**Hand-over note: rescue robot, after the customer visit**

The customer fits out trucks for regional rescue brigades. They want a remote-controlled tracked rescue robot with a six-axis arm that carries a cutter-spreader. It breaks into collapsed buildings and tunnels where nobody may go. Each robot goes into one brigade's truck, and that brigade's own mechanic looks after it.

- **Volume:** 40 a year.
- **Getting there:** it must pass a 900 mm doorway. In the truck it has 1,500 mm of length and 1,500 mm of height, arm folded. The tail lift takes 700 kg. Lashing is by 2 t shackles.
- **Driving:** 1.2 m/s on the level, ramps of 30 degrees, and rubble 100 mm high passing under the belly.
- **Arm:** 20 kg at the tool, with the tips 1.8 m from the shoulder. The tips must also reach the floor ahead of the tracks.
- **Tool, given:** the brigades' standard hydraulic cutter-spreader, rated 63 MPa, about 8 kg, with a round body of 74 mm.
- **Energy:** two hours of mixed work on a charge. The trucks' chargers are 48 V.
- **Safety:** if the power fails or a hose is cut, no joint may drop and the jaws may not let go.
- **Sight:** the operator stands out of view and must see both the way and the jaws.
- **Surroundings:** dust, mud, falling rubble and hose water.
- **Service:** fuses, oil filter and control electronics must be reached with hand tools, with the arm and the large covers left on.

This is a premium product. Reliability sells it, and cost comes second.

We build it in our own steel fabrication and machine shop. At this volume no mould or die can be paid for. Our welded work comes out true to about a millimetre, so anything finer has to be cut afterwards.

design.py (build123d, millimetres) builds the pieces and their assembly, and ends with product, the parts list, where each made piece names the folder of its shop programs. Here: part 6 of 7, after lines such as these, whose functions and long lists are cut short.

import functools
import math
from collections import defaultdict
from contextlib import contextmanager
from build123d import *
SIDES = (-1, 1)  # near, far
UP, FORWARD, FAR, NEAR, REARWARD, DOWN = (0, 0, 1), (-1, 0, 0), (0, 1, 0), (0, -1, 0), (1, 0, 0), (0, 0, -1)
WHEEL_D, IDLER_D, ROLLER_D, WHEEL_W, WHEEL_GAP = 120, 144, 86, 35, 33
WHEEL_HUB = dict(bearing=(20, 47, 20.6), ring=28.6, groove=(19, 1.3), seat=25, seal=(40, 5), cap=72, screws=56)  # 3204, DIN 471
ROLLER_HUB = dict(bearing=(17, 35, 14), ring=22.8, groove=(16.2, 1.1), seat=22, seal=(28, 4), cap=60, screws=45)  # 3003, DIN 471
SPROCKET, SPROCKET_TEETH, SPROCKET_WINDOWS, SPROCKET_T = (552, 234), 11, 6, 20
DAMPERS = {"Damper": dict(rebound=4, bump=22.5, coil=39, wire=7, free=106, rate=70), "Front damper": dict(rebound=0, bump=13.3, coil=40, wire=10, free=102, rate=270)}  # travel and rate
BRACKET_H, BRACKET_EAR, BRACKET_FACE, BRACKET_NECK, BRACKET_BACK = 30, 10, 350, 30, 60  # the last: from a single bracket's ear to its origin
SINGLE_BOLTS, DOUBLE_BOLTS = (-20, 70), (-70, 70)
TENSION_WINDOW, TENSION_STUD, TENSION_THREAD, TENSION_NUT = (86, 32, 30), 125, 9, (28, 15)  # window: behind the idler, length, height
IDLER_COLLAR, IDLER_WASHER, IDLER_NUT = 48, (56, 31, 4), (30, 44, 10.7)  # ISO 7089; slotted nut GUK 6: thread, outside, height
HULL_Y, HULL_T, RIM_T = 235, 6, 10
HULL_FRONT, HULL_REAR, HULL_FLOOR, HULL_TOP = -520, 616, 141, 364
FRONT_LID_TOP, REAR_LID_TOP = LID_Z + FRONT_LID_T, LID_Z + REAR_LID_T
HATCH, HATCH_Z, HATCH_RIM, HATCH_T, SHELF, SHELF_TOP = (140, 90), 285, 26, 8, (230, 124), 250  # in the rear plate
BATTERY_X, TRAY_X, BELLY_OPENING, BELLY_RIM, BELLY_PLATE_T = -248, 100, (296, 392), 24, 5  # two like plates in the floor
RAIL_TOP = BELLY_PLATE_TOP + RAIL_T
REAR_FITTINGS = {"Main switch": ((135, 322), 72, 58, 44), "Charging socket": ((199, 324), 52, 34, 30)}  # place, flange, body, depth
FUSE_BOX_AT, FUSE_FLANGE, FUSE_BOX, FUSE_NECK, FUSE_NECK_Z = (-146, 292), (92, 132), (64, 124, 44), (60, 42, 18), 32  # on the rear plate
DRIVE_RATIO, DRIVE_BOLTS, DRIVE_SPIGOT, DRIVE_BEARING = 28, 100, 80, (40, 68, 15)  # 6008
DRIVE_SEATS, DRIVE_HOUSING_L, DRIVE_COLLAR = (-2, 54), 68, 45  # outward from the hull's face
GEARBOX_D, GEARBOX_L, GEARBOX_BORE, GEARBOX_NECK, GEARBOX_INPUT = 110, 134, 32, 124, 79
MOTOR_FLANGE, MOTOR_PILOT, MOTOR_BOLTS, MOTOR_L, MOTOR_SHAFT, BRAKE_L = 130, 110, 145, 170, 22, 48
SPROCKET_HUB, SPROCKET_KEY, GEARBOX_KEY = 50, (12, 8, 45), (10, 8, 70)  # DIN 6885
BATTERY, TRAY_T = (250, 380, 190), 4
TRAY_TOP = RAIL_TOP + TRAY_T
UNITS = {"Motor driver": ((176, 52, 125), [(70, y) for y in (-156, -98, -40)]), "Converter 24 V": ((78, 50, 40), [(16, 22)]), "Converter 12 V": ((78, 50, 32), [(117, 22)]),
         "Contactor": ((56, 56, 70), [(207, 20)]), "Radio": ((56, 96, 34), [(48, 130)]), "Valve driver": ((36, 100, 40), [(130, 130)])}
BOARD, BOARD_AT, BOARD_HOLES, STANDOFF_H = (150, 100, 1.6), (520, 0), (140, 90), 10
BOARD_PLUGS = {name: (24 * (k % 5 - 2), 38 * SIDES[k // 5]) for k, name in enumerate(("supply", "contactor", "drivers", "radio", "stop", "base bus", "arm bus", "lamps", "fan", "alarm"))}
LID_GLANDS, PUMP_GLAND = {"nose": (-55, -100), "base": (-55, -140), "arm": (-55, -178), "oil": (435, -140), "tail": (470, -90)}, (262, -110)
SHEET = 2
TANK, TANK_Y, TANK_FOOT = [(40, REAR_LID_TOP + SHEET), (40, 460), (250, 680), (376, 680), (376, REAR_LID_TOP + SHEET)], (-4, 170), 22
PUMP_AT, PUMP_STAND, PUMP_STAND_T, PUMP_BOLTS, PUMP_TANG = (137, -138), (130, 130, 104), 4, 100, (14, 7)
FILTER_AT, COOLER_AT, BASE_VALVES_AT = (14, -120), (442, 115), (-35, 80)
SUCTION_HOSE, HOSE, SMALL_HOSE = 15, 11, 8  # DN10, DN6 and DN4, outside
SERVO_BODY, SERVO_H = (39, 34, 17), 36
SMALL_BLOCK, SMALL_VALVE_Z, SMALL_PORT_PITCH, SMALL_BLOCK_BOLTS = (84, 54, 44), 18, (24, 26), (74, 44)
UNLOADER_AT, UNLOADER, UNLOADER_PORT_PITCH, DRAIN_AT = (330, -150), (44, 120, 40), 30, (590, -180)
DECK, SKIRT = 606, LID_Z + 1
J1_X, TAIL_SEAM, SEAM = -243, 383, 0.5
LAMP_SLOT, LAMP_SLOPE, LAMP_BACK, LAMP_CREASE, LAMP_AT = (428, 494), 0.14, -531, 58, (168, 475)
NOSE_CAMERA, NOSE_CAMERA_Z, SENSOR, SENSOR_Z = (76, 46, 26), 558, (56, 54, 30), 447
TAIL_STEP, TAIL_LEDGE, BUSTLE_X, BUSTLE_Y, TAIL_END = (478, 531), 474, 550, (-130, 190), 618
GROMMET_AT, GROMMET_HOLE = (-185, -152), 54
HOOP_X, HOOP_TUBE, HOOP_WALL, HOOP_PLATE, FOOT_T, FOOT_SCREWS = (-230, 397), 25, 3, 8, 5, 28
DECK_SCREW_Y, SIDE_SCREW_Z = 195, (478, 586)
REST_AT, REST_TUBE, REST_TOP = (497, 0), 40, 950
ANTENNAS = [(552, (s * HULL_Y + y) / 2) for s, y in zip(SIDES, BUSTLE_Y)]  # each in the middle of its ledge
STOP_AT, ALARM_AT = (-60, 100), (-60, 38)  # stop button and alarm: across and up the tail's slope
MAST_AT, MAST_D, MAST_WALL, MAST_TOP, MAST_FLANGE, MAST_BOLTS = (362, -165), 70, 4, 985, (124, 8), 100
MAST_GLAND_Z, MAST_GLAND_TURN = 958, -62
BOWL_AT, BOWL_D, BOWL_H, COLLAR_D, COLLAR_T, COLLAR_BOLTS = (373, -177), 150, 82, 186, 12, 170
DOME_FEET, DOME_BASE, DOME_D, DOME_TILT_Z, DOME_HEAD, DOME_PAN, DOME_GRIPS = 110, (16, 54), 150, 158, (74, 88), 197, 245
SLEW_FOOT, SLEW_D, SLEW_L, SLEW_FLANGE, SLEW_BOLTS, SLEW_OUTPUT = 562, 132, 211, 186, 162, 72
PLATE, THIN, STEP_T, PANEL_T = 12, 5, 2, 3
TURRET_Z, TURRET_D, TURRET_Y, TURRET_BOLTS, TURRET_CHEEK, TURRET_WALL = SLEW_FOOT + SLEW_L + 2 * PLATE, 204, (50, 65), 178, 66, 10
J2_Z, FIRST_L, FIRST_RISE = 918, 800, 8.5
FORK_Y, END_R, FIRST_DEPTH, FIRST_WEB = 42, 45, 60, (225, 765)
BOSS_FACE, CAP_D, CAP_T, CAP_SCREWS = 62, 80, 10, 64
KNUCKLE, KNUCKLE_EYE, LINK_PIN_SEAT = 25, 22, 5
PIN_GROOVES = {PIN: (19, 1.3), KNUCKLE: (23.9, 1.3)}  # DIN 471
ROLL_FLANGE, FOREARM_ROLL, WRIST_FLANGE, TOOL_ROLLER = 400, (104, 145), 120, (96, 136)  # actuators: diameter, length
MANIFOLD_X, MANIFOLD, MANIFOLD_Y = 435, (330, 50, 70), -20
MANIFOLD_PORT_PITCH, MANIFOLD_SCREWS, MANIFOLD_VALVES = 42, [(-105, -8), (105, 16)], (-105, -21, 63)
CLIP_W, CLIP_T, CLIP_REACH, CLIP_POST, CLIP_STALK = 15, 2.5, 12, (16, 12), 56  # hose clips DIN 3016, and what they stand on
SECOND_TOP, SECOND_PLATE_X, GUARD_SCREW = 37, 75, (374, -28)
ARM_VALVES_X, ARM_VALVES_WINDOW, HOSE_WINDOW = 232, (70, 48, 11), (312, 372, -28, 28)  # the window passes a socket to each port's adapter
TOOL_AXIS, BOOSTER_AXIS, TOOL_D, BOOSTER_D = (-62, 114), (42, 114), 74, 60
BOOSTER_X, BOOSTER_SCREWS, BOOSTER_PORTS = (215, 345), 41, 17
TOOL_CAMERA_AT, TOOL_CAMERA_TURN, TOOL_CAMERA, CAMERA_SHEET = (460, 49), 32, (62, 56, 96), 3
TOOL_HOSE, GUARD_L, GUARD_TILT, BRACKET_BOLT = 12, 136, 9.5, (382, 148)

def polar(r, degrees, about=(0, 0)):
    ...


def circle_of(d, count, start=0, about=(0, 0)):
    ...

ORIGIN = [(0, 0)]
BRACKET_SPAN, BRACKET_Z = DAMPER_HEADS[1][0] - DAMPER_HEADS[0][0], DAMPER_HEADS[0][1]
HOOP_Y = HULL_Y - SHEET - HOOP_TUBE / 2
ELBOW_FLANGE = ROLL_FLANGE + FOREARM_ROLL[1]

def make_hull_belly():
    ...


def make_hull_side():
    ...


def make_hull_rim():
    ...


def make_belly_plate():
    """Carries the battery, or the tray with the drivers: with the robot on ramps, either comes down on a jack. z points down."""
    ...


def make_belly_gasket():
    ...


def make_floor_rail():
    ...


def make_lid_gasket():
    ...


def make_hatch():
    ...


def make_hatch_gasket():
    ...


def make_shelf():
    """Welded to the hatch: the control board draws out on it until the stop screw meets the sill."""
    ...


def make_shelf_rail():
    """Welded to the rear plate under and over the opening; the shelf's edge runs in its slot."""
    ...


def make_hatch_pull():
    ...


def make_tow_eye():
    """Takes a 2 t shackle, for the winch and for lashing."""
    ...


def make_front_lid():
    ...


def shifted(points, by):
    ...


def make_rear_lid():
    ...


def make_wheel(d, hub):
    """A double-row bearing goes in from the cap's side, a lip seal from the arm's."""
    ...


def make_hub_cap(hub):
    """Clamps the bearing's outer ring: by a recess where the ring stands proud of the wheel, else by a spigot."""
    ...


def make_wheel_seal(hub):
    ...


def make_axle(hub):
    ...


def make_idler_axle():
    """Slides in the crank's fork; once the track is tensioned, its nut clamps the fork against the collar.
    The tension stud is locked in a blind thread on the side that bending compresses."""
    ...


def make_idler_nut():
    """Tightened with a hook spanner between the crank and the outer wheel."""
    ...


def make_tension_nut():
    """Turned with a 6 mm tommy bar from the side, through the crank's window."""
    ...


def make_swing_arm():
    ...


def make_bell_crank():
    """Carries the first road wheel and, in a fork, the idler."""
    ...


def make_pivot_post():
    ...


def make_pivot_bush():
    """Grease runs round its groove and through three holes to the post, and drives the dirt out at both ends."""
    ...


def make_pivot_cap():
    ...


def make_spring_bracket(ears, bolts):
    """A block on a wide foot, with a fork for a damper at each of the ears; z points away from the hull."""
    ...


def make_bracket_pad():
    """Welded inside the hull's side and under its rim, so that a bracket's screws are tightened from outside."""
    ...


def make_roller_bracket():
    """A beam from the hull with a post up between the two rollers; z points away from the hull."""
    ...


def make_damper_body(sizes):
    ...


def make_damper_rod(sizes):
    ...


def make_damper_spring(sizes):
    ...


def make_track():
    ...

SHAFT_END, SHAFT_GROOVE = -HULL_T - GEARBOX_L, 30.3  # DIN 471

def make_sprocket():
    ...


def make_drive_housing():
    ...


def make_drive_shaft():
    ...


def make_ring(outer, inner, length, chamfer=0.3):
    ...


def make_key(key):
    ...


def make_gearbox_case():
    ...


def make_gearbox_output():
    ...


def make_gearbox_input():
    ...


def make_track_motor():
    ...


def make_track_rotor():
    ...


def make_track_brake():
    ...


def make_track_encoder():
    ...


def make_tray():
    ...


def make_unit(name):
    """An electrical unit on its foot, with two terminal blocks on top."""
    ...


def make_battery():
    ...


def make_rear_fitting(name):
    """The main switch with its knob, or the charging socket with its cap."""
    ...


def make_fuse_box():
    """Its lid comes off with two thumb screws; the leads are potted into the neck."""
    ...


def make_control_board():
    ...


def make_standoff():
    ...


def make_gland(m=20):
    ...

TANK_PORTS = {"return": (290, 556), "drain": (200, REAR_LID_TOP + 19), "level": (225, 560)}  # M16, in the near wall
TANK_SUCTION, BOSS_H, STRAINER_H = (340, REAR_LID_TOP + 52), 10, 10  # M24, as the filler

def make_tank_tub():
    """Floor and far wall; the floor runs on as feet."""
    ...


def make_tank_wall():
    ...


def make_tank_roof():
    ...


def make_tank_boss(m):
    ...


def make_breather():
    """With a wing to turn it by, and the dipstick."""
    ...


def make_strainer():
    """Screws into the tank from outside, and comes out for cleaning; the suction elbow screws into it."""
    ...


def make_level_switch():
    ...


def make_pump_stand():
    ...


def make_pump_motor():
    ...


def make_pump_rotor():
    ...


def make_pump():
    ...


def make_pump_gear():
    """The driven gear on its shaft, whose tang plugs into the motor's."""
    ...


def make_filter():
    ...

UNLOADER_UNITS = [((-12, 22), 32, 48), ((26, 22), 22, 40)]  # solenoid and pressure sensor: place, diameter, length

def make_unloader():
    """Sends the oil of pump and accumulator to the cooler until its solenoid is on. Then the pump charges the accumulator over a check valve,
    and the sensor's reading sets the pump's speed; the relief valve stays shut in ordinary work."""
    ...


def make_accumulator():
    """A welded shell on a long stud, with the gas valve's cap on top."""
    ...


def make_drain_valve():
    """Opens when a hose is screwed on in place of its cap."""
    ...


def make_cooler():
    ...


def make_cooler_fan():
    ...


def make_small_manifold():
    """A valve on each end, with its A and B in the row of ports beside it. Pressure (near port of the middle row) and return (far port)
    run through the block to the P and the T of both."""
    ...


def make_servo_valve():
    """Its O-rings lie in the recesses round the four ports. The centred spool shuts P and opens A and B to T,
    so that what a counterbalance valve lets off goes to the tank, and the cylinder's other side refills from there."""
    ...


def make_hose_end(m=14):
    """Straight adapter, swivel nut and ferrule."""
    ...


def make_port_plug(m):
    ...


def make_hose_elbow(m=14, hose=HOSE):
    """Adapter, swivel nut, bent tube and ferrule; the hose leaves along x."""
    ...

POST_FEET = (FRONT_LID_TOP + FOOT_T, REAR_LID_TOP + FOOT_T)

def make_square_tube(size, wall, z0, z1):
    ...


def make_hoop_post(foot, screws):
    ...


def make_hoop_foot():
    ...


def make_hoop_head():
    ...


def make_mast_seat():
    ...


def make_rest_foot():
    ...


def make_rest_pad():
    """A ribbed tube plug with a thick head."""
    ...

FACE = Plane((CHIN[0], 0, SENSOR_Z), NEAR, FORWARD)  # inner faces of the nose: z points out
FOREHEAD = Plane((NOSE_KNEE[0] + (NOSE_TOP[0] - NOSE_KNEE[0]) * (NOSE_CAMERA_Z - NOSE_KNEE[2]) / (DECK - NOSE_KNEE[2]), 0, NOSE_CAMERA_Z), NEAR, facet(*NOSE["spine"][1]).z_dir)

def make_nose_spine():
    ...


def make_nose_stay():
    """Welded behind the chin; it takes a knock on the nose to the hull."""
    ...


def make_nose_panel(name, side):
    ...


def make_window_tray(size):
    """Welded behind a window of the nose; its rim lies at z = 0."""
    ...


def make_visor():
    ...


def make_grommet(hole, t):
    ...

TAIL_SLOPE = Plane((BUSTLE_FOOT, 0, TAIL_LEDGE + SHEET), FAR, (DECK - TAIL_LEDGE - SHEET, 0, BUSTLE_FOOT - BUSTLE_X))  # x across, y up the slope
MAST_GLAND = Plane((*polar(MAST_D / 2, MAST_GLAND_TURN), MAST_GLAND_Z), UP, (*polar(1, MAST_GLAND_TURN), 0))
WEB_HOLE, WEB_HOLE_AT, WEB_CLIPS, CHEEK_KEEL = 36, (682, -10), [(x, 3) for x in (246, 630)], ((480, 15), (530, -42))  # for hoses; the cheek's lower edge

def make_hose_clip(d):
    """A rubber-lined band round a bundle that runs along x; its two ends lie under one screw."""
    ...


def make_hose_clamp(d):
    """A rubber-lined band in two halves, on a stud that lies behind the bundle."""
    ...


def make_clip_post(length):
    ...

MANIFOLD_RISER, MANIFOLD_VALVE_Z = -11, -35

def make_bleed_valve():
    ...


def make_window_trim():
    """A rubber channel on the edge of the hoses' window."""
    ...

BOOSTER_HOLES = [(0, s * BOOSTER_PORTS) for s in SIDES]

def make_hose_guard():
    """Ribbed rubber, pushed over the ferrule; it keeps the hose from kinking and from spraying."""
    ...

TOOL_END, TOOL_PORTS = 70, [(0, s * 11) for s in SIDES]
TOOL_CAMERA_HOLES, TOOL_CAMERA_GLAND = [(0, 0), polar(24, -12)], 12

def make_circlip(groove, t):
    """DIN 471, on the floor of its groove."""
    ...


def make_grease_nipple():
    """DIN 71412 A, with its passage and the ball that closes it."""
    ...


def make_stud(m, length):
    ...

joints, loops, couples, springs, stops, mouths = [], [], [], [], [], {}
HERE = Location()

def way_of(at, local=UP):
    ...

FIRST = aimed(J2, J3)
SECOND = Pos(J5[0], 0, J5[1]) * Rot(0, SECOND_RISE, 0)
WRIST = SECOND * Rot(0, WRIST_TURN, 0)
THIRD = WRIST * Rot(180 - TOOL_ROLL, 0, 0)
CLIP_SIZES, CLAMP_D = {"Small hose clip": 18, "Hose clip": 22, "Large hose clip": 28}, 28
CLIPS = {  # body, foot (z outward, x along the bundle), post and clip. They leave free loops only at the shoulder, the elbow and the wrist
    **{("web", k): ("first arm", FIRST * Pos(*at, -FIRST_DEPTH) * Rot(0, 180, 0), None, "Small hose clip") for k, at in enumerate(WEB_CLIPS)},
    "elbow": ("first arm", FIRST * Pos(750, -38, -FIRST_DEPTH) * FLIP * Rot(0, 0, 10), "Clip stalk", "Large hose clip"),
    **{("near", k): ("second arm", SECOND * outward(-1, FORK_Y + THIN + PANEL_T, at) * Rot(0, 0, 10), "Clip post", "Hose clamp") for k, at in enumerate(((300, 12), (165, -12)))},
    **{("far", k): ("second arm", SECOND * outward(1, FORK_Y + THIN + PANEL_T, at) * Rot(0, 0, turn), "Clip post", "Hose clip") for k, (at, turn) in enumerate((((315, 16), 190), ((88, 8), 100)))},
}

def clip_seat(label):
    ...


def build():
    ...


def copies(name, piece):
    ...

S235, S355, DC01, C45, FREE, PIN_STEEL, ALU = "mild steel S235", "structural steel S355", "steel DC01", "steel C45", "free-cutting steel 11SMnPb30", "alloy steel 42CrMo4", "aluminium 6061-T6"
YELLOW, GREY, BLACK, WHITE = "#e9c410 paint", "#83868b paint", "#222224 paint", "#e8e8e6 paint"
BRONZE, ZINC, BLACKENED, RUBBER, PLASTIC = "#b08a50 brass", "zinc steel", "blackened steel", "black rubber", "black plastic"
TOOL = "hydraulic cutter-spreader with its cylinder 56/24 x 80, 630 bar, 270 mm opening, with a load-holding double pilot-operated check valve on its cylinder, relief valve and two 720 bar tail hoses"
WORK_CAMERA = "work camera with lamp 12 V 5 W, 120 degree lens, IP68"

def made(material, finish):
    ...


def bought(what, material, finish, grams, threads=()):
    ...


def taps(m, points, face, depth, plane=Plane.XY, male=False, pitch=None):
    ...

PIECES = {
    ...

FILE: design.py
    "Second flange": made(S355, YELLOW),
    "Hat": made(DC01, YELLOW),
    "Third arm": made("aluminium 7075-T6", YELLOW),
    "Tool clamp": made("aluminium 7075-T6", YELLOW),
    "Intensifier clamp": made("aluminium 7075-T6", YELLOW),
    "Intensifier": bought("pressure intensifier 4:1 with a reducing valve at its inlet, set to 155 bar: 620 bar out", "steel", "stainless steel", 2300, taps(14, BOOSTER_HOLES, BOOSTER_X[0], 13, Plane.YZ) + taps(14, BOOSTER_HOLES, BOOSTER_X[1], -13, Plane.YZ)),
    "Tool body": bought(TOOL, "aluminium", BLACK, 4600),
    "Tool guard": bought(TOOL, "rubber NBR", "#2c2d30 rubber", 250),
    "Tool piston": bought(TOOL, "steel", "chrome", 750),
    "Upper blade": bought(TOOL, "tool steel", "#7d6a5c steel", 1100),
    "Upper link": bought(TOOL, "steel", BLACKENED, 130),
    "Lower blade": bought(TOOL, "tool steel", "#7d6a5c steel", 1100),
    "Lower link": bought(TOOL, "steel", BLACKENED, 130),
    "Camera bridge": made(S235, YELLOW),
    "Camera bracket": made(S235, YELLOW),
    "Tool camera": bought(WORK_CAMERA, "aluminium", BLACK, 420, taps(4, TOOL_CAMERA_HOLES, TOOL_CAMERA[2] / 2, -8) + taps(4, TOOL_CAMERA_HOLES, -TOOL_CAMERA[2] / 2, 8)),
    "Camera window": bought(WORK_CAMERA, "glass", "#14233f plastic", 8),
    "Washer M6": {"bought": "ISO7089 M6", "finish": "stainless steel"},
    "Washer M10": {"bought": "ISO7089 M10", "finish": "stainless steel"},
    "Lock nut M10": {"bought": "ISO7040 M10", "finish": ZINC},
    "Lock nut M20": {"bought": "ISO7040 M20", "finish": ZINC},
    "Taper plug": bought("taper screw plug DIN906 M10x1, steel, hexagon socket 5", "steel", BLACKENED, 4, taps(10, ORIGIN, 0, -8, male=True, pitch=1)),
    "Bolt M5x10": {"bought": "ISO4017 M5x10", "finish": "stainless steel"},
    "Small plug": bought("taper screw plug DIN906 M8x1, steel, hexagon socket 4", "steel", BLACKENED, 2.5, taps(8, ORIGIN, 0, -8, male=True, pitch=1)),
    "Bolt M5x25": {"bought": "ISO4017 M5x25", "finish": "stainless steel"},
    "Bolt M6x16": {"bought": "ISO4017 M6x16", "finish": "stainless steel"},
    "Button screw M4x6": {"bought": "ISO7380 M4x6", "finish": "stainless steel"},
    "Button screw M4x12": {"bought": "ISO7380 M4x12", "finish": "stainless steel"},
    "Button screw M5x8": {"bought": "ISO7380 M5x8", "finish": "stainless steel"},
    "Button screw M5x12": {"bought": "ISO7380 M5x12", "finish": "stainless steel"},
    "Button screw M10x45": {"bought": "ISO7380 M10x45", "finish": "stainless steel"},
    "Countersunk screw M5x16": {"bought": "ISO10642 M5x16", "finish": "stainless steel"},
    "Countersunk screw M6x16": {"bought": "ISO10642 M6x16", "finish": "stainless steel"},
    "Screw M3x6": {"bought": "ISO4762 M3x6", "finish": ZINC},
    "Screw M4x8": {"bought": "ISO4762 M4x8", "finish": ZINC},
    "Screw M4x10": {"bought": "ISO4762 M4x10", "finish": ZINC},
    "Screw M4x20": {"bought": "ISO4762 M4x20", "finish": ZINC},
    "Screw M4x25": {"bought": "ISO4762 M4x25", "finish": ZINC},
    "Screw M4x50": {"bought": "ISO4762 M4x50", "finish": ZINC},
    "Screw M5x12": {"bought": "ISO4762 M5x12", "finish": ZINC},
    "Screw M6x8": {"bought": "ISO4762 M6x8", "finish": ZINC},
    "Screw M6x10": {"bought": "ISO4762 M6x10", "finish": ZINC},
    "Screw M6x12": {"bought": "ISO4762 M6x12", "finish": ZINC},
    "Screw M6x16": {"bought": "ISO4762 M6x16", "finish": ZINC},
    "Screw M6x20": {"bought": "ISO4762 M6x20", "finish": ZINC},
    "Screw M6x25": {"bought": "ISO4762 M6x25", "finish": ZINC},
    "Screw M6x30": {"bought": "ISO4762 M6x30", "finish": ZINC},
    "Screw M8x16": {"bought": "ISO4762 M8x16", "finish": ZINC},
    "Screw M8x20": {"bought": "ISO4762 M8x20", "finish": ZINC},
    "Screw M8x25": {"bought": "ISO4762 M8x25", "finish": ZINC},
    "Screw M8x30": {"bought": "ISO4762 M8x30", "finish": ZINC},
    "Screw M8x35": {"bought": "ISO4762 M8x35", "finish": ZINC},
    "Screw M8x55": {"bought": "ISO4762 M8x55", "finish": ZINC},
    "Screw M10x25": {"bought": "ISO4762 M10x25", "finish": ZINC},
    "Screw M10x30": {"bought": "ISO4762 M10x30", "finish": ZINC},
    "Screw M10x45": {"bought": "ISO4762 M10x45", "finish": ZINC},
    "Set screw M8x10": {"bought": "ISO4026 M8x10", "finish": ZINC},
}
for name, piece in PIECES.items():
    if "bought" not in piece:
        piece["folder"] = name.lower().replace(" ", "_")

# ---------------------------------------------------------------- Hoses and cables
def points_on(body, frame, *points):
    return [(body, (frame * Pos(*p)).position, None) for p in points]


def fixed(*points):
    return points_on("chassis", HERE, *points)


def leaving(label, way=None):
    """A fitting's mouth; or, with the way out, the side of a banjo."""
    body, at = mouths[label]
    return [(body, at.position, way_of(at))] if way is None else [(body, at.position + Vector(way).normalized() * 9, Vector(way).normalized())]


def reverse(points):
    return [(body, at, way and -way) for body, at, way in points[::-1]]


def beside(points, offset):
    return [(body, at + Vector(offset), way) for body, at, way in points]


def bent(d, points):
    """Straight runs between corners, each corner rounded to three diameters."""
    out = [(*points[0][:2], (points[1][1] - points[0][1]).normalized())]
    for (_, a, _), (body, b, _), (_, c, _) in zip(points, points[1:], points[2:]):
        before, after = (b - a).normalized(), (c - b).normalized()
        leg = 3.2 * d * math.tan(math.radians(before.get_angle(after)) / 2)
        out += [(body, b - before * leg, before)] * ((b - before * leg - out[-1][1]).dot(before) > 1) + [(body, b + after * leg, after)]
    last = (*points[-1][:2], (points[-1][1] - points[-2][1]).normalized())
    return out + [last] if (last[1] - out[-1][1]).dot(last[2]) > 1 else out[:-1] + [last]


def arch(d, a, b, z):
    """Up from one terminal, across at a height, and down to the other."""
    return bent(d, fixed(a, (*a[:2], z), (*b[:2], z), b))


def cable(d, *runs, finish=RUBBER):
    points = [p for run in runs for p in run]
    through = []
    for k, (body, at, way) in enumerate(points):
        chords = [q[1] - p[1] for p, q in zip(points[max(k - 1, 0):], points[max(k - 1, 0) + 1:k + 2])]
        way = way or sum((chord / chord.length**2 for chord in chords), Vector()).normalized()  # along the circle through its neighbours
        through.append([body, [round(c, 1) + 0.0 for c in at], [round(c, 3) + 0.0 for c in way]])
    return {"d": d, "finish": finish, "through": through}


def terminal(name, side, along=0, across=0, copy=0):
    (length, _, height), where = UNITS[name]
    return (where[copy][0] + side * length / 4 + along, where[copy][1] + across, TRAY_TOP + height)


def plug(name, along=0):
    x, y = BOARD_PLUGS[name]
    return (BOARD_AT[0] + x + along, BOARD_AT[1] + y, SHELF_TOP + STANDOFF_H + BOARD[2])


def first(*points):
    return points_on("first arm", FIRST, *points)


def second(*points):
    return points_on("second arm", SECOND, *points)


def third(*points):
    return points_on("third arm", THIRD, *points)


def through_grommet(dx, dy):
    return [("chassis", Vector(GROMMET_AT[0] + dx, GROMMET_AT[1] + dy, z), Vector(way).normalized()) for z, way in ((DECK - 45, (-0.25, 0, 1)), (DECK + 2, (0.3, -0.15, 1)))]


def clipped(label, way=1):
    """Straight through a clip, along its x or against it."""
    body, _, _, name = CLIPS[label]
    r = CLIP_SIZES.get(name, CLAMP_D) / 2
    middle = clip_seat(label) * Pos(0, CLIP_REACH + r if name in CLIP_SIZES else 0, CLIP_T + r)
    return [(body, (middle * Pos(s * way * CLIP_W / 2, 0, 0)).position, way_of(middle, (way, 0, 0))) for s in SIDES]


CORE, BUS, WIRE, TIE = 8, 6, 4, 2.5  # a core is 16 mm2
HOSE_BLACK = "#1c1c1e rubber"
TIE_X, TIE_NEAR, TIE_FAR = SECOND_PLATE_X + 5, (-79, -30), (74, 47)  # where the tie takes the second arm's bundles
# The spiral-wrapped bundles. All their slack lies outside the covers, and serves the slew, the shoulder, the elbow, and the wrist's two rolls.
PRESSURE_LOOP = fixed((-166, -214, 656), (-188, -316, 680), (-182, -378, 718), (-154, -362, 772), (-130, -280, 774), (-100, -174, 752)) + first((150, -84, -202))
SIGNAL_LOOP = fixed((-180, -204, 638), (-194, -304, 662), (-172, -374, 700), (-122, -360, 736), (-84, -288, 746), (-66, -194, 736), (-58, -112, 746)) + first((152, -72, -160), (172, -34, -122), (190, 6, -84))
SLEW_BUNDLE = fixed((-164, -128, 642), (-156, -92, 668))
SHOULDER_LOOP = first((206, 8, -190), (170, 28, -166), (156, 28, -120), (176, 16, -62))
UNDER_FIRST = clipped(("web", 0), -1) + clipped(("web", 1), -1)
ELBOW_LOOP = clipped("elbow") + first((856, -100, -50), (850, -104, 70)) + points_on("elbow", SECOND, (560, -96, -20), (470, -84, 20))
FAR_ELBOW_LOOP = first((715, 36, -80), (794, 62, -94), (852, 92, -50), (856, 96, 60)) + points_on("elbow", SECOND, (570, 90, -20))
NEAR_BUNDLE = second((385, -73, 24)) + clipped(("near", 0), -1) + clipped(("near", 1), -1) + second((TIE_X, *TIE_NEAR), (-22, -92, -62)) + points_on("wrist", HERE, (-125, -108, 1204)) + third((175, 118, 92), (255, 140, 36), (330, 138, 4), (372, 102, 12))
FAR_BUNDLE = clipped(("far", 0)) + second((200, 72, 82), (112, 76, 72)) + clipped(("far", 1)) + second((56, 82, -85)) + points_on("wrist", WRIST, (62, 76, 142), (105, 75, 170), (156, 73, 148), (178, 68, 80))


# Oil
#   The pump's driver follows the pressure sensor: it keeps the accumulator between 150 and 165 bar, and so gives only what the valves take.
#   Their leakage, 1.1 l/min, and 1.5 l/min in the mean for the moves make 0.7 kW of heat. At 70 C in air of 30 C the cooler sheds 0.6 kW and the tank 0.15 kW;
#   above that the controller slows the arm. The power unit then draws 0.9 kW, which leaves 1 kW for the tracks over two hours.
#   A push from outside opens a cylinder's counterbalance valve at 210 bar, through the centred servo valve to the tank, and the joint gives way.
def lay_hoses():
    """The pump feeds, through the unloading valve and the filter, the base block (slew, forearm roll), the first arm's manifold (shoulder, elbow, jaws)
    and, from that, the second arm's block (wrist, tool roll). The two ports of one valve go to one actuator, and all returns through the cooler."""
    def hose(d, start, *between):
        return cable(d, leaving(start), *between[:-1], reverse(leaving(between[-1])))

    hoses = [
        hose(SUCTION_HOSE, "tank out", "pump in"),
        hose(HOSE, "pump out", "unloader in"),
        hose(HOSE, "unloader out", fixed((240, -190, 468), (196, -219, 482), (90, -219, 502), (40, -199, 513)), "filter in"),
        hose(HOSE, "unloader spill", "cooler from unloader"),
        hose(HOSE, "cooler out", "tank in"),
        hose(HOSE, "tank drain", fixed((370, -58, 400), (452, -115, 400)), "drain"),
        hose(SMALL_HOSE, "filter to base", fixed((29, -28, 503), (24, 8, 476)), ("base", 0, -1)),
        hose(SMALL_HOSE, ("base", 0, 1), fixed((-80, 160, 462), (-20, 202, 490), (200, 194, 505), (330, 200, 556)), "cooler from base"),
        hose(HOSE, "filter to arm", fixed((-34, -72, 512), (-85, -102, 500), (-145, -134, 508)), through_grommet(12, 4), beside(PRESSURE_LOOP, (0, 0, -6)), first((192, -44, -206)), ("gallery", -1)),
        hose(HOSE, "cooler from arm", fixed((402, -52, 490), (250, -34, 500), (40, -32, 560), (-50, -62, 556), (-112, -128, 516), (-152, -158, 522)), through_grommet(12, -8),
             beside(PRESSURE_LOOP[:-1], (0, 0, 6)), first((142, -84, -190), (166, 2, -184)), ("manifold", 0)),
    ]
    for k, s in enumerate(SIDES):
        x, y, lane = mouths["base", 1, s][1].position.X, 5 * s, 176 - 6 * s
        hoses += [
            hose(SMALL_HOSE, (("manifold", 7), ("gallery", 1))[k], first(*[(668, -36, -172)][:k]), beside(ELBOW_LOOP, (0, 7.5, 4.5 * s)), second((424, -28 + 22 * k, 72), (380, -14 + 28 * k, 60), (346, 17 * s, 40), (310, 29 * s, 22)), ("arm", 0, -s)),
            hose(SMALL_HOSE, ("base", -1, s), bent(SMALL_HOSE, fixed((x, 0, 450), (x, -30, 450), (-130, -105 + y, 490)))[1:], through_grommet(y, 16), beside(SLEW_BUNDLE, (y, 0, 0))[:k + 1], ("slew", k)),
            cable(SMALL_HOSE, bent(SMALL_HOSE, leaving(("base", 1, s)) + fixed((x, lane, 450), (-112 + y, lane, 450), (-122 + y, -100, 470 + y))), through_grommet(-12, y + 2), beside(SIGNAL_LOOP + UNDER_FIRST, (0, 0.9 * y, 0)),
                  beside(FAR_ELBOW_LOOP, (0, 0, y)), reverse(leaving(("Forearm roll", k), way_of(SECOND, (1, 0.3 + 0.5 * k, -0.6 * k))))),
            hose(HOSE, ("manifold", 1 + k), first(*[(250, -40, -184)][:k]), beside(SHOULDER_LOOP, (0, -y, 0)), first((224, -12 * s, -8)), ("Shoulder", 1 - k)),
            hose(HOSE, ("manifold", 3 + k), first((560, -62 + y, -186), (640, -30 + y, -186), *((WEB_HOLE_AT[0], WEB_HOLE_AT[1] - 1.4 * y, z) for z in (-110, -56))), ("Elbow", k)),
            hose(HOSE, ("manifold", 5 + k), first((590 + 42 * k, -72, -176)), beside(ELBOW_LOOP + NEAR_BUNDLE, (0, -3, 5.7 * s)), ("intensifier in", k)),
            hose(SMALL_HOSE, ("arm", -1, -s), second((132, 30 * s, 2), (112, 30 * s, -38)), ("Wrist", k)),
            cable(SMALL_HOSE, leaving(("arm", 1, s)), second((345, 4 - 8 * s, 42), (392, 28 - 8 * s, 74), (378, 70 - y, 62)), beside(FAR_BUNDLE, (0, -y, 0)), reverse(leaving(("Tool roll", k), way_of(WRIST, (-0.2 * s, 0.2, 1))))),
        ]
        # The tool's own 720 bar tail hoses, from the intensifier through their guards into its grip
        tail = third((TOOL_END + 14, TOOL_AXIS[0], TOOL_AXIS[1] + TOOL_PORTS[k][1]), (TOOL_END, TOOL_AXIS[0], TOOL_AXIS[1] + TOOL_PORTS[k][1]))
        hoses.append(cable(TOOL_HOSE, leaving(("guard", k)), third((4 + 6 * (1 - k), -8, 96 + 12 * s)), [(body, at, way_of(THIRD, REARWARD)) for body, at, _ in tail[::-1]], finish="#c8262c rubber" if k else "#9a968c rubber"))
    wraps_ = ((24, PRESSURE_LOOP), (24, SIGNAL_LOOP), (20, SLEW_BUNDLE), (22, SHOULDER_LOOP), (28, ELBOW_LOOP + NEAR_BUNDLE), (22, FAR_BUNDLE))
    # A cable tie slings the second arm's two bundles over its top plate
    near, far = [polar(16.5, -60 * k, TIE_NEAR) for k in range(-1, 4)], [polar(17, -60 * k, TIE_FAR) for k in range(-1, 4)]
    tie = second(*((TIE_X, y, z) for y, z in (*near, (-50, SECOND_TOP + 7), (50, SECOND_TOP + 7), (64, 62), *far)))
    return hoses + [cable(d, bundle, finish=HOSE_BLACK) for d, bundle in wraps_] + [cable(TIE, bent(TIE, tie), finish="black plastic")]

# Electrics
#   48 V   battery, 80 Ah, 250 A for 10 s, with its own short-circuit cut-off -> main fuse 175 A -> main switch -> contactor (35 mm2) -> a 100 A fuse for each driver (16 mm2); drivers 75 A, 150 A peak
#          charging socket -> branch fuse 25 A -> main fuse's outlet. These fuses all lie in the box on the rear plate, and are changed from outside
#          The pack and the tray come down on their belly plates: their leads have plugs, and 250 mm to spare
#   24 V   main switch -> branch fuse 15 A -> converter, 15 A -> control board: fuse 7 A for its own circuits, the contactor's coil, fan and alarm,
#          and behind it 1 A for the arm bus, 2 A for the lamps and, through the stop button, 3 A for the base bus
#   CAN    three separate buses (drivers, base bus, arm bus), each on a transceiver of its own that bears 60 V, so that a crushed cable outside leaves the tracks running;
#          each has a TVS array at its socket
#   12 V   the same branch fuse -> converter, 8 A -> radio, which feeds the cameras and the obstacle sensor over their data cables (3.5 A)
#   Left and right track motor: drivers 1 and 2, three cores of 16 mm2 each; their brakes and encoders: the same drivers, one cable each
#   Pump motor: driver 3, three such cores through the pump gland; the oil pressure sets its speed. The drivers' CAN bus and enable: board plug "drivers"
#   Slew encoder and valve driver: plug "base bus". The other five encoders: plug "arm bus", in the arm's harness, looped from unit to unit
#   Valve driver: a pair for each of the seven servo valves, five of them in the arm's harness; the unloading solenoid; oil pressure, level and temperature
#   Lamps, fan, alarm, contactor coil: the board's low-side switches, plugs of those names. The board's leads have 200 mm to spare for its drawer
#   Stop button: plug "stop", in series with the contactor's coil and the base bus (2 A); it drops the drivers' 48 V and the valve driver's 24 V:
#          the spring brakes close, the servo valves centre, the dump solenoid empties the accumulator and the counterbalance valves hold the arm
def lay_cables():
    red, socket, low, high = "#b02020 rubber", (BATTERY_X + BATTERY[0] / 2 + 22, 120, RAIL_TOP + BATTERY[2] - 42), 325, 345
    plus, minus = (socket[0], socket[1] - 20, socket[2]), (socket[0], socket[1] + 20, socket[2])
    live = terminal("Contactor", 1, 0, -2)

    def fuse_lead(column, row):
        return (HULL_REAR - FUSE_NECK[2], FUSE_BOX_AT[0] + 18 * column, FUSE_BOX_AT[1] + FUSE_NECK_Z + 12 * row)

    def from_fuses(d, lead, end):
        """From a lead of the fuse box, forward and down to a terminal."""
        return bent(d, fixed(lead, (500, *lead[1:]), (*end[:2], lead[2]), end))

    def pole_of(name, pole):
        (y, z), _, body, depth = REAR_FITTINGS[name]
        return (HULL_REAR - depth, y + pole * body / 4, z)

    def over_the_shelf(d, lead, pole, x):
        return bent(d, fixed(lead, (x, *lead[1:]), (x, -60, 362), (x, 50, 362), (x, *pole[1:]), pole))

    def from_rear(d, name, pole, end):
        """From a pole of the main switch or the charging socket, forward and down to a terminal."""
        start = pole_of(name, pole)
        return bent(d, fixed(start, (460, *start[1:]), (*end[:2], start[2]), end))

    feed = fuse_lead(0, 1)
    cables = [cable(10, bent(10, fixed(plus, (-60, *plus[1:]), (500, *feed[1:]), feed)), finish=red),
              cable(10, over_the_shelf(10, fuse_lead(1, 1), pole_of("Main switch", -1), 530), finish=red),
              cable(10, from_rear(10, "Main switch", 1, live), finish=red),
              cable(10, from_fuses(10, fuse_lead(1, 0), terminal("Contactor", -1, 0, 9)), finish=red),
              cable(BUS, from_fuses(BUS, fuse_lead(1, -1), terminal("Contactor", 1, 0, -11)), finish=red),
              cable(BUS, over_the_shelf(BUS, fuse_lead(-1, 1), pole_of("Charging socket", 1), 545), finish=red),
              cable(BUS, from_rear(BUS, "Charging socket", -1, terminal("Motor driver", -1, -20, copy=2)))]

    def phase(driver, k):
        return terminal("Motor driver", 1, 9 * k, copy=driver)

    for k, (_, y) in enumerate(UNITS["Motor driver"][1]):
        back = terminal("Motor driver", -1, -14, copy=k)
        cables += [cable(CORE, from_fuses(CORE, fuse_lead(*((-1, 0), (0, 0), (0, -1))[k]), terminal("Motor driver", 1, -17, copy=k)), finish=red),
                   cable(CORE, bent(CORE, fixed((minus[0], minus[1] - 8 + 8 * k, minus[2]), (-68 + 9 * k, minus[1] - 8 + 8 * k, minus[2]), (-68 + 9 * k, y + 30, 318), (*back[:2], 318), back)))]
        cables.append(cable(WIRE, arch(WIRE, plug("drivers") if k == 0 else terminal("Motor driver", -1, 16, copy=3 - k), terminal("Motor driver", -1, 8, copy=2 - k), 300)))
    for k, s in enumerate(SIDES):
        y, box = s * (HULL_Y - HULL_T - GEARBOX_INPUT), SPROCKET[0] - GEARBOX_NECK - MOTOR_L + 38
        cables += [cable(CORE, arch(CORE, phase(k, j), (box + 12 - 12 * j, y, SPROCKET[1] + 78), 358 - 9 * j), finish="orange rubber") for j in range(3)]
        cables.append(cable(BUS, arch(BUS, terminal("Motor driver", 1, -8, 8, copy=k), (box - 100, y, SPROCKET[1] + 29), 332)))
    for name in ("Converter 24 V", "Converter 12 V"):
        cables += [cable(WIRE, from_fuses(WIRE, fuse_lead(-1, -1), terminal(name, -1, -4)), finish=red), cable(WIRE, arch(WIRE, terminal("Motor driver", -1, -4, copy=2), terminal(name, -1, 4), 296))]
    cables += [cable(BUS, arch(BUS, terminal("Converter 24 V", 1), plug("supply"), 306)), cable(WIRE, arch(WIRE, terminal("Converter 12 V", 1), terminal("Radio", -1, -3), 245)),
               cable(WIRE, arch(WIRE, plug("contactor"), (*shifted([(0, 20)], UNITS["Contactor"][1][0])[0], TRAY_TOP + 62), 284)), cable(WIRE, arch(WIRE, plug("radio"), terminal("Radio", -1, 3), 314))]

    def outside(d, start, gland, spot, z, *above):
        """From a terminal in the hull up through a gland of the lid, and on round the corners above."""
        x, y = (c + offset for c, offset in zip(LID_GLANDS[gland], spot))
        return bent(d, fixed(start, (*start[:2], z), (x, y, z), (x, y, above[0]), *above[1:]))

    spots, motor_top = [(0, 0), *circle_of(8.6, 6)], REAR_LID_TOP + PUMP_STAND[2] + 10
    for k, (dx, dy) in enumerate(circle_of(9.4, 3)):
        x, y, z = PUMP_GLAND[0] + dx, PUMP_GLAND[1] + dy, motor_top + dx
        cables.append(cable(CORE, bent(CORE, fixed(phase(2, k), (*phase(2, k)[:2], 336 - 9 * k), (x, y, 336 - 9 * k), (x, y, z), (PUMP_AT[0] + math.sqrt(72**2 - (y - PUMP_AT[1]) ** 2), y, z))), finish="orange rubber"))
    # Nose: lamps, camera and sensor
    for k, s in enumerate(SIDES):
        end = (LAMP_BACK + 2, s * LAMP_AT[0], LAMP_AT[1])
        cables.append(cable(WIRE, outside(WIRE, plug("lamps", 2 * s), "nose", spots[1 + k], high, 420, (-330, -100, 420), (-440, *end[1:]), end)))
    for k, (plane, size) in enumerate(((FACE, SENSOR), (FOREHEAD, NOSE_CAMERA))):
        ends = [tuple(plane.from_local_coords((0, 0, -size[2] - z))) for z in (50, SHEET)]
        cables.append(cable(WIRE, outside(WIRE, terminal("Radio", 1, -4, 4 * k - 6), "nose", spots[3 + k], low + 30, 426, (-340, -100, 426), *ends)))
    # Tail: stop button, alarm, fan, antennas and the mast
    for k, (name, at) in enumerate((("stop", STOP_AT), ("alarm", ALARM_AT))):
        ends = [tuple(TAIL_SLOPE.from_local_coords((*at, SHEET - z))) for z in (75, 46)]
        cables.append(cable(WIRE, outside(WIRE, plug(name), "tail", spots[1 + k], low + 5 * k, 440, *ends)))
    cables.append(cable(WIRE, outside(WIRE, plug("fan"), "tail", spots[3], low + 10, 425, (474, COOLER_AT[1] - 62, 425))))
    for k, (x, y) in enumerate(ANTENNAS):
        way = (530, (LID_GLANDS["tail"][0], y, 530), (LID_GLANDS["tail"][0], y, 420)) if k else (420, (x, -120, 420))  # the far one goes over the fan, in front of the duct
        cables.append(cable(WIRE, outside(WIRE, terminal("Radio", 1, 4, 8 * k - 4), "tail", spots[4 + k], 305, *way, (x, y, 420), (x, y, TAIL_LEDGE + SHEET - 12))))
    gland = Pos(*MAST_AT, 0) * Location(MAST_GLAND)
    cables.append(cable(WIRE, outside(WIRE, terminal("Radio", 1, -4, 4), "tail", spots[0], 300, 480, (385, -170, 550), (*MAST_AT, 585), (*MAST_AT, MAST_GLAND_Z), tuple((gland * Pos(0, 0, 20)).position))))
    cables.append(cable(9, [("chassis", (gland * Pos(0, 0, 18)).position, way_of(gland))], fixed((428, -246, 960), (458, -232, 990), (466, -215, 1060)), [("chassis", Vector(*polar(DOME_D / 2, -20, BOWL_AT), 1112), Vector(*polar(1, 160), 0.4).normalized())]))
    # Base bus: the valve driver with what hangs on it, and the slew encoder through the front lid's gland
    cables.append(cable(BUS, arch(BUS, plug("base bus", -3), terminal("Valve driver", 1, 0, -10), 290)))
    for s in SIDES:
        cap = (BASE_VALVES_AT[0], BASE_VALVES_AT[1] + s * (SMALL_BLOCK[0] / 2 + SERVO_H - 9), REAR_LID_TOP + SMALL_VALVE_Z + 13.5)
        cables.append(cable(WIRE, outside(WIRE, terminal("Valve driver", -1, 0, 5 * s - 6), "base", (3 * s, 0), low + 4 * s, 472, (*cap[:2], 472), cap)))
    for k, ((y, z), _, length) in enumerate(UNLOADER_UNITS):
        end = (UNLOADER_AT[0] + UNLOADER[0] / 2 + length, UNLOADER_AT[1] + y, REAR_LID_TOP + z)
        cables.append(cable(WIRE, outside(WIRE, terminal("Valve driver", 1, 0, 2.5 * SIDES[k]), "oil", spots[1 + k], 320, 432, (end[0] + 20, end[1], 432), (end[0] + 20, *end[1:]), end)))
    x, z = TANK_PORTS["level"]
    cables.append(cable(WIRE, outside(WIRE, terminal("Valve driver", -1, 0, 4), "oil", spots[3], 326, 500, (380, -75, 530), (x + 20, -75, z), (x, -66, z), (x, TANK_Y[0] - SHEET - BOSS_H - 28, z))))
    cables.append(cable(BUS, bent(BUS, fixed(plug("base bus", 3), (*plug("base bus", 3)[:2], 352), (J1_X, 0, 352), (J1_X, 0, SLEW_FOOT - 41)))))
    # The arm's harness
    far, valve_y, valve_z = Vector(*FAR), MANIFOLD_Y + MANIFOLD[1] / 2 + SERVO_H, MANIFOLD_VALVE_Z - FIRST_DEPTH

    def socket_of(point, way=far):
        return [(*point[0][:2], Vector(way))]

    def valve(k, s):
        return socket_of(first((MANIFOLD_X + MANIFOLD_VALVES[k] + 6 * s, valve_y, valve_z)))

    def encoder(body, frame, face, x=0):
        return socket_of(points_on(body, frame, (x, face + 78, 0)))

    def looped(a, *between):
        return cable(BUS, a, *between[:-1], reverse(between[-1]))

    shoulder, elbow, wrist, ways = Pos(J1_X, 0, J2_Z), FIRST * Pos(FIRST_L, 0, 0), SECOND, circle_of(7, 3)
    roll_encoders = [socket_of(points_on(body, frame, (x, 0, z)), way_of(frame, (0, 0, z / 18))) for body, frame, x, z in (("elbow", SECOND, ELBOW_FLANGE + 24, 18), ("wrist", WRIST, WRIST_FLANGE - 24, 18))]
    cap_x, cap_z = SMALL_BLOCK[0] / 2 + SERVO_H, SECOND_TOP + THIN + SMALL_BLOCK[2] - SMALL_VALVE_Z
    rear_valve = socket_of(second((ARM_VALVES_X + cap_x, 0, cap_z)), way_of(SECOND, REARWARD))
    cables.append(cable(WIRE, second(*((ARM_VALVES_X + x, 0, cap_z + z) for x, z in ((cap_x - 4, 14), (cap_x - 24, 20.5), (0, 20.5), (36 - cap_x, 20.5), (20 - cap_x, 20.5), (6 - cap_x, 14))))))
    cables += [looped(outside(BUS, terminal("Valve driver", -1, 0, 10), "arm", ways[0], low, 450, (-130, -165, 480)), through_grommet(-8, -12), beside(SIGNAL_LOOP[:-2], (0, 0, 6)), first((190, 20, -150), (280, 95, -110)), valve(0, -1)),
               looped(outside(BUS, plug("arm bus"), "arm", ways[1], high, 444, (-130, -154, 474)), through_grommet(-1, 0), SIGNAL_LOOP[:-2], first((186, 30, -140), (130, 140, -110), (20, 196, -56)), encoder("turret", shoulder, TURRET_Y[1], -8)),
               *(looped(valve(k, 1), first((MANIFOLD_X + MANIFOLD_VALVES[k] + 42, valve_y + 36, valve_z)), valve(k + 1, -1)) for k in range(2)),
               looped(socket_of(first((MANIFOLD_X + MANIFOLD_VALVES[0] - 13.5, valve_y - 8, valve_z)), way_of(FIRST, FORWARD)), first((200, 90, -90), (70, 200, -40)), encoder("turret", shoulder, TURRET_Y[1], 8)),
               looped(valve(2, 1), first((620, 105, -70), (740, 170, -20)), encoder("first arm", elbow, BOSS_FACE, -8)),
               looped(encoder("first arm", elbow, BOSS_FACE, 8), points_on("elbow", SECOND, (600, 166, -68), (600, 100, 40), (592, 30, 66)), roll_encoders[0]),
               looped(roll_encoders[0], points_on("elbow", SECOND, (565, 15, 75), (510, 60, 88), (430, 10, 88)), rear_valve),
               looped(rear_valve, second((394, 22, 84), (382, 70, 70)), beside(FAR_BUNDLE[:3], (0, 0, 7)), second((76, 166, 34)), encoder("second arm", wrist, BOSS_FACE, 8)),
               looped(encoder("second arm", wrist, BOSS_FACE, -8), points_on("wrist", WRIST, (20, 168, 36), (70, 116, 74), (96, 30, 66)), roll_encoders[1])]
    camera = THIRD * Pos(*TOOL_CAMERA_AT, BOOSTER_AXIS[1]) * Rot(0, 0, TOOL_CAMERA_TURN) * Pos(TOOL_CAMERA[0] / 2 - 18, TOOL_CAMERA[1] / 2 + TOOL_CAMERA_GLAND, 0)
    cables.append(looped(outside(BUS, terminal("Radio", 1, -4, -2), "arm", ways[2], 355, 456, (-130, -176, 486)), through_grommet(-1, -17), beside(SIGNAL_LOOP + UNDER_FIRST, (0, 0, 5.5)), first((690, 10, -110), (700, -44, -134)),
                         beside(ELBOW_LOOP + NEAR_BUNDLE, (0, -10.5, 0)), third((420, 105, 20), (430, 140, 50), (420, 140, 100)), [("third arm", camera.position, way_of(camera, FAR))]))
    return lay_hoses() + cables


if __name__ == "__main__":
    build()
    assembly = Compound(children=[
        *copies("Hull belly", make_hull_belly()),  # Hull belly
        *copies("Hull side", make_hull_side()),  # Hull side
        *copies("Hull rim", make_hull_rim()),  # Hull rim
        *copies("Belly plate", make_belly_plate()),  # Belly plate
        *copies("Belly gasket", make_belly_gasket()),  # Belly gasket
        *copies("Floor rail", make_floor_rail()),  # Floor rail
        *copies("Bracket pad", make_bracket_pad()),  # Bracket pad
        *copies("Tow eye", make_tow_eye()),  # Tow eye
        *copies("Lid gasket", make_lid_gasket()),  # Lid gasket
        *copies("Hatch gasket", make_hatch_gasket()),  # Hatch gasket
        *copies("Hatch", make_hatch()),  # Hatch
        *copies("Hatch pull", make_hatch_pull()),  # Hatch pull
        *copies("Shelf", make_shelf()),  # Shelf
        *copies("Shelf rail", make_shelf_rail()),  # Shelf rail
        *copies("Front lid", make_front_lid()),  # Front lid
        *copies("Rear lid", make_rear_lid()),  # Rear lid
        *copies("Pivot post", make_pivot_post()),  # Pivot post
        *copies("Pivot bush", make_pivot_bush()),  # Pivot bush
        *copies("Pivot cap", make_pivot_cap()),  # Pivot cap
        *copies("Grease nipple", make_grease_nipple()),  # Grease nipple
        *copies("Swing arm", make_swing_arm()),  # Swing arm
        *copies("Bell crank", make_bell_crank()),  # Bell crank
        *copies("Double spring bracket", make_spring_bracket([-BRACKET_SPAN / 2, BRACKET_SPAN / 2], DOUBLE_BOLTS)),  # Double spring bracket
        *copies("Spring bracket", make_spring_bracket([BRACKET_BACK], SINGLE_BOLTS)),  # Spring bracket
        *copies("Roller bracket", make_roller_bracket()),  # Roller bracket
        *copies("Road wheel", make_wheel(WHEEL_D, WHEEL_HUB)),  # Road wheel
        *copies("Idler", make_wheel(IDLER_D, WHEEL_HUB)),  # Idler
        *copies("Roller", make_wheel(ROLLER_D, ROLLER_HUB)),  # Roller
        *copies("Wheel cap", make_hub_cap(WHEEL_HUB)),  # Wheel cap
        *copies("Wheel axle", make_axle(WHEEL_HUB)),  # Wheel axle
        *copies("Wheel bearing outer ring", make_ring(WHEEL_HUB["bearing"][1], WHEEL_HUB["ring"] + 0.1, WHEEL_HUB["bearing"][2])),  # Wheel bearing outer ring
        *copies("Wheel bearing inner ring", make_ring(WHEEL_HUB["ring"], WHEEL_HUB["bearing"][0], WHEEL_HUB["bearing"][2])),  # Wheel bearing inner ring
        *copies("Wheel seal", make_wheel_seal(WHEEL_HUB)),  # Wheel seal
        *copies("Roller cap", make_hub_cap(ROLLER_HUB)),  # Roller cap
        *copies("Roller axle", make_axle(ROLLER_HUB)),  # Roller axle
        *copies("Roller bearing outer ring", make_ring(ROLLER_HUB["bearing"][1], ROLLER_HUB["ring"] + 0.1, ROLLER_HUB["bearing"][2])),  # Roller bearing outer ring
        *copies("Roller bearing inner ring", make_ring(ROLLER_HUB["ring"], ROLLER_HUB["bearing"][0], ROLLER_HUB["bearing"][2])),  # Roller bearing inner ring
        *copies("Roller seal", make_wheel_seal(ROLLER_HUB)),  # Roller seal
        *copies("Wheel circlip", make_circlip(WHEEL_HUB["groove"][0], 1.2)),  # Wheel circlip
        *copies("Roller circlip", make_circlip(ROLLER_HUB["groove"][0], 1)),  # Roller circlip
        *copies("Shaft circlip", make_circlip(SHAFT_GROOVE, 1.5)),  # Shaft circlip
        *copies("Knuckle circlip", make_circlip(PIN_GROOVES[KNUCKLE][0], 1.2)),  # Knuckle circlip
        *copies("Idler axle", make_idler_axle()),  # Idler axle
        *copies("Idler washer", make_ring(*IDLER_WASHER, 0)),  # Idler washer
        *copies("Idler nut", make_idler_nut()),  # Idler nut
        *copies("Tension nut", make_tension_nut()),  # Tension nut
        *copies("Tension stud", make_stud(10, TENSION_STUD)),  # Tension stud
        *copies("Damper body", make_damper_body(DAMPERS["Damper"])),  # Damper body
        *copies("Damper rod", make_damper_rod(DAMPERS["Damper"])),  # Damper rod
        *copies("Damper spring", make_damper_spring(DAMPERS["Damper"])),  # Damper spring
        *copies("Front damper body", make_damper_body(DAMPERS["Front damper"])),  # Front damper body
        *copies("Front damper rod", make_damper_rod(DAMPERS["Front damper"])),  # Front damper rod
        *copies("Front damper spring", make_damper_spring(DAMPERS["Front damper"])),  # Front damper spring
        *copies("Track", make_track()),  # Track
        *copies("Sprocket", make_sprocket()),  # Sprocket
        *copies("Drive housing", make_drive_housing()),  # Drive housing
        *copies("Drive shaft", make_drive_shaft()),  # Drive shaft
        *copies("Bearing spacer", make_ring(48, DRIVE_BEARING[0] + 0.2, DRIVE_SEATS[1] - DRIVE_SEATS[0] - 2 * DRIVE_BEARING[2])),  # Bearing spacer
        *copies("Sprocket washer", make_ring(56, 21, 5, 0.8)),  # Sprocket washer
        *copies("Drive bearing outer ring", make_ring(DRIVE_BEARING[1], 49.1, DRIVE_BEARING[2])),  # Drive bearing outer ring
        *copies("Drive bearing inner ring", make_ring(49, DRIVE_BEARING[0], DRIVE_BEARING[2])),  # Drive bearing inner ring
        *copies("Shaft seal", make_ring(62, DRIVE_COLLAR, 8)),  # Shaft seal
        *copies("Sprocket key", make_key(SPROCKET_KEY)),  # Sprocket key
        *copies("Gearbox key", make_key(GEARBOX_KEY)),  # Gearbox key
        *copies("Gearbox case", make_gearbox_case()),  # Gearbox case
        *copies("Gearbox output", make_gearbox_output()),  # Gearbox output
        *copies("Gearbox input", make_gearbox_input()),  # Gearbox input
        *copies("Track motor", make_track_motor()),  # Track motor
        *copies("Track rotor", make_track_rotor()),  # Track rotor
        *copies("Track brake", make_track_brake()),  # Track brake
        *copies("Track encoder", make_track_encoder()),  # Track encoder
        *copies("Battery", make_battery()),  # Battery
        *copies("Tray", make_tray()),  # Tray
        *copies("Motor driver", make_unit("Motor driver")),  # Motor driver
        *copies("Converter 24 V", make_unit("Converter 24 V")),  # Converter 24 V
        *copies("Converter 12 V", make_unit("Converter 12 V")),  # Converter 12 V
        *copies("Contactor", make_unit("Contactor")),  # Contactor
        *copies("Fuse box", make_fuse_box()),  # Fuse box
        *copies("Radio", make_unit("Radio")),  # Radio
        *copies("Valve driver", make_unit("Valve driver")),  # Valve driver
        *copies("Main switch", make_rear_fitting("Main switch")),  # Main switch
        *copies("Charging socket", make_rear_fitting("Charging socket")),  # Charging socket
        *copies("Control board", make_control_board()),  # Control board
        *copies("Standoff", make_standoff()),  # Standoff
        *copies("Cable gland", make_gland()),  # Cable gland
        *copies("Pump gland", make_gland(25)),  # Pump gland
        *copies("Mast gland", make_gland(16)),  # Mast gland
        *copies("Tank tub", make_tank_tub()),  # Tank tub
        *copies("Tank roof", make_tank_roof()),  # Tank roof
        *copies("Tank wall", make_tank_wall()),  # Tank wall
        *copies("Tank boss", make_tank_boss(16)),  # Tank boss
        *copies("Large tank boss", make_tank_boss(24)),  # Large tank boss
        *copies("Breather", make_breather()),  # Breather
        *copies("Strainer", make_strainer()),  # Strainer
        *copies("Level switch", make_level_switch()),  # Level switch
        *copies("Pump stand", make_pump_stand()),  # Pump stand
        *copies("Pump motor", make_pump_motor()),  # Pump motor
        *copies("Pump rotor", make_pump_rotor()),  # Pump rotor
        *copies("Pump gear", make_pump_gear()),  # Pump gear
        *copies("Pump", make_pump()),  # Pump
        *copies("Filter", make_filter()),  # Filter
        *copies("Unloading valve", make_unloader()),  # Unloading valve
        *copies("Accumulator", make_accumulator()),  # Accumulator
        *copies("Drain valve", make_drain_valve()),  # Drain valve
        *copies("Oil cooler", make_cooler()),  # Oil cooler
        *copies("Cooler fan", make_cooler_fan()),  # Cooler fan
        *copies("Small manifold", make_small_manifold()),  # Small manifold
        *copies("Small valve", make_servo_valve()),  # Small valve
        *copies("Arm valve", make_servo_valve()),  # Arm valve
        *copies("Hose end", make_hose_end()),  # Hose end
        *copies("Tool hose end", make_hose_end()),  # Tool hose end
        *copies("Red hose guard", make_hose_guard()),  # Red hose guard
        *copies("Black hose guard", make_hose_guard()),  # Black hose guard
        *copies("Small hose end", make_hose_end(10)),  # Small hose end
        *copies("Small elbow", make_hose_elbow(10, SMALL_HOSE)),  # Small elbow
        *copies("Gallery elbow", make_hose_elbow(16)),  # Gallery elbow
        *copies("Suction elbow", make_hose_elbow(16, SUCTION_HOSE)),  # Suction elbow
        *copies("Gallery plug", make_port_plug(16)),  # Gallery plug
        *copies("Hose elbow", make_hose_elbow()),  # Hose elbow
        *copies("Narrow elbow", make_hose_elbow(14, SMALL_HOSE)),  # Narrow elbow
        *copies("Narrow gallery elbow", make_hose_elbow(16, SMALL_HOSE)),  # Narrow gallery elbow
        *copies("Small hose clip", make_hose_clip(CLIP_SIZES["Small hose clip"])),  # Small hose clip
        *copies("Hose clip", make_hose_clip(CLIP_SIZES["Hose clip"])),  # Hose clip
        *copies("Large hose clip", make_hose_clip(CLIP_SIZES["Large hose clip"])),  # Large hose clip
        *copies("Hose clamp", make_hose_clamp(CLAMP_D)),  # Hose clamp
        *copies("Clip post", make_clip_post(CLIP_POST[1])),  # Clip post
        *copies("Clip stalk", make_clip_post(CLIP_STALK)),  # Clip stalk
        *copies("Web grommet", make_grommet(WEB_HOLE, THIN)),  # Web grommet
        *copies("Window trim", make_window_trim()),  # Window trim
        *copies("Bleed valve", make_bleed_valve()),  # Bleed valve
        *copies("Front hoop post", make_hoop_post(POST_FEET[0], SIDE_SCREW_Z[:1])),  # Front hoop post
        *copies("Rear hoop post", make_hoop_post(POST_FEET[1], SIDE_SCREW_Z)),  # Rear hoop post

        *copies("Hoop beam", make_square_tube(HOOP_TUBE, HOOP_WALL, HOOP_TUBE / 2 - HOOP_Y, HOOP_Y - HOOP_TUBE / 2)),  # Hoop beam
        *copies("Hoop foot", make_hoop_foot()),  # Hoop foot
        *copies("Hoop head", make_hoop_head()),  # Hoop head
        *copies("Mast seat", make_mast_seat()),  # Mast seat
        *copies("Rest foot", make_rest_foot()),  # Rest foot
        *copies("Rest post", make_square_tube(REST_TUBE, HOOP_WALL, REAR_LID_TOP + FOOT_T, REST_TOP)),  # Rest post
        *copies("Rest pad", make_rest_pad()),  # Rest pad
        *copies("Nose spine", make_nose_spine()),  # Nose spine
        *copies("Nose stay", make_nose_stay()),  # Nose stay
        *copies("Nose flank left", make_nose_panel("flank", -1)),  # Nose flank left
        *copies("Nose flank right", make_nose_panel("flank", 1)),  # Nose flank right
        *copies("Nose gusset left", make_nose_panel("gusset", -1)),  # Nose gusset left
        *copies("Nose gusset right", make_nose_panel("gusset", 1)),  # Nose gusset right
        *copies("Nose side left", make_nose_panel("side", -1)),  # Nose side left
        *copies("Nose side right", make_nose_panel("side", 1)),  # Nose side right
        *copies("Nose pocket left", make_nose_panel("pocket", -1)),  # Nose pocket left
        *copies("Nose pocket right", make_nose_panel("pocket", 1)),  # Nose pocket right
        *copies("Nose sill left", make_nose_panel("sill", -1)),  # Nose sill left
        *copies("Nose sill right", make_nose_panel("sill", 1)),  # Nose sill right
        *copies("Nose lintel left", make_nose_panel("lintel", -1)),  # Nose lintel left
        *copies("Nose lintel right", make_nose_panel("lintel", 1)),  # Nose lintel right
        *copies("Nose jowl left", make_nose_panel("jowl", -1)),  # Nose jowl left
        *copies("Nose jowl right", make_nose_panel("jowl", 1)),  # Nose jowl right
        *copies("Nose brow left", make_nose_panel("brow", -1)),  # Nose brow left
        *copies("Nose brow right", make_nose_panel("brow", 1)),  # Nose brow right
        *copies("Sensor tray", make_window_tray(SENSOR)),  # Sensor tray
        *copies("Camera tray", make_window_tray(NOSE_CAMERA)),  # Camera tray
        *copies("Visor", make_visor()),  # Visor
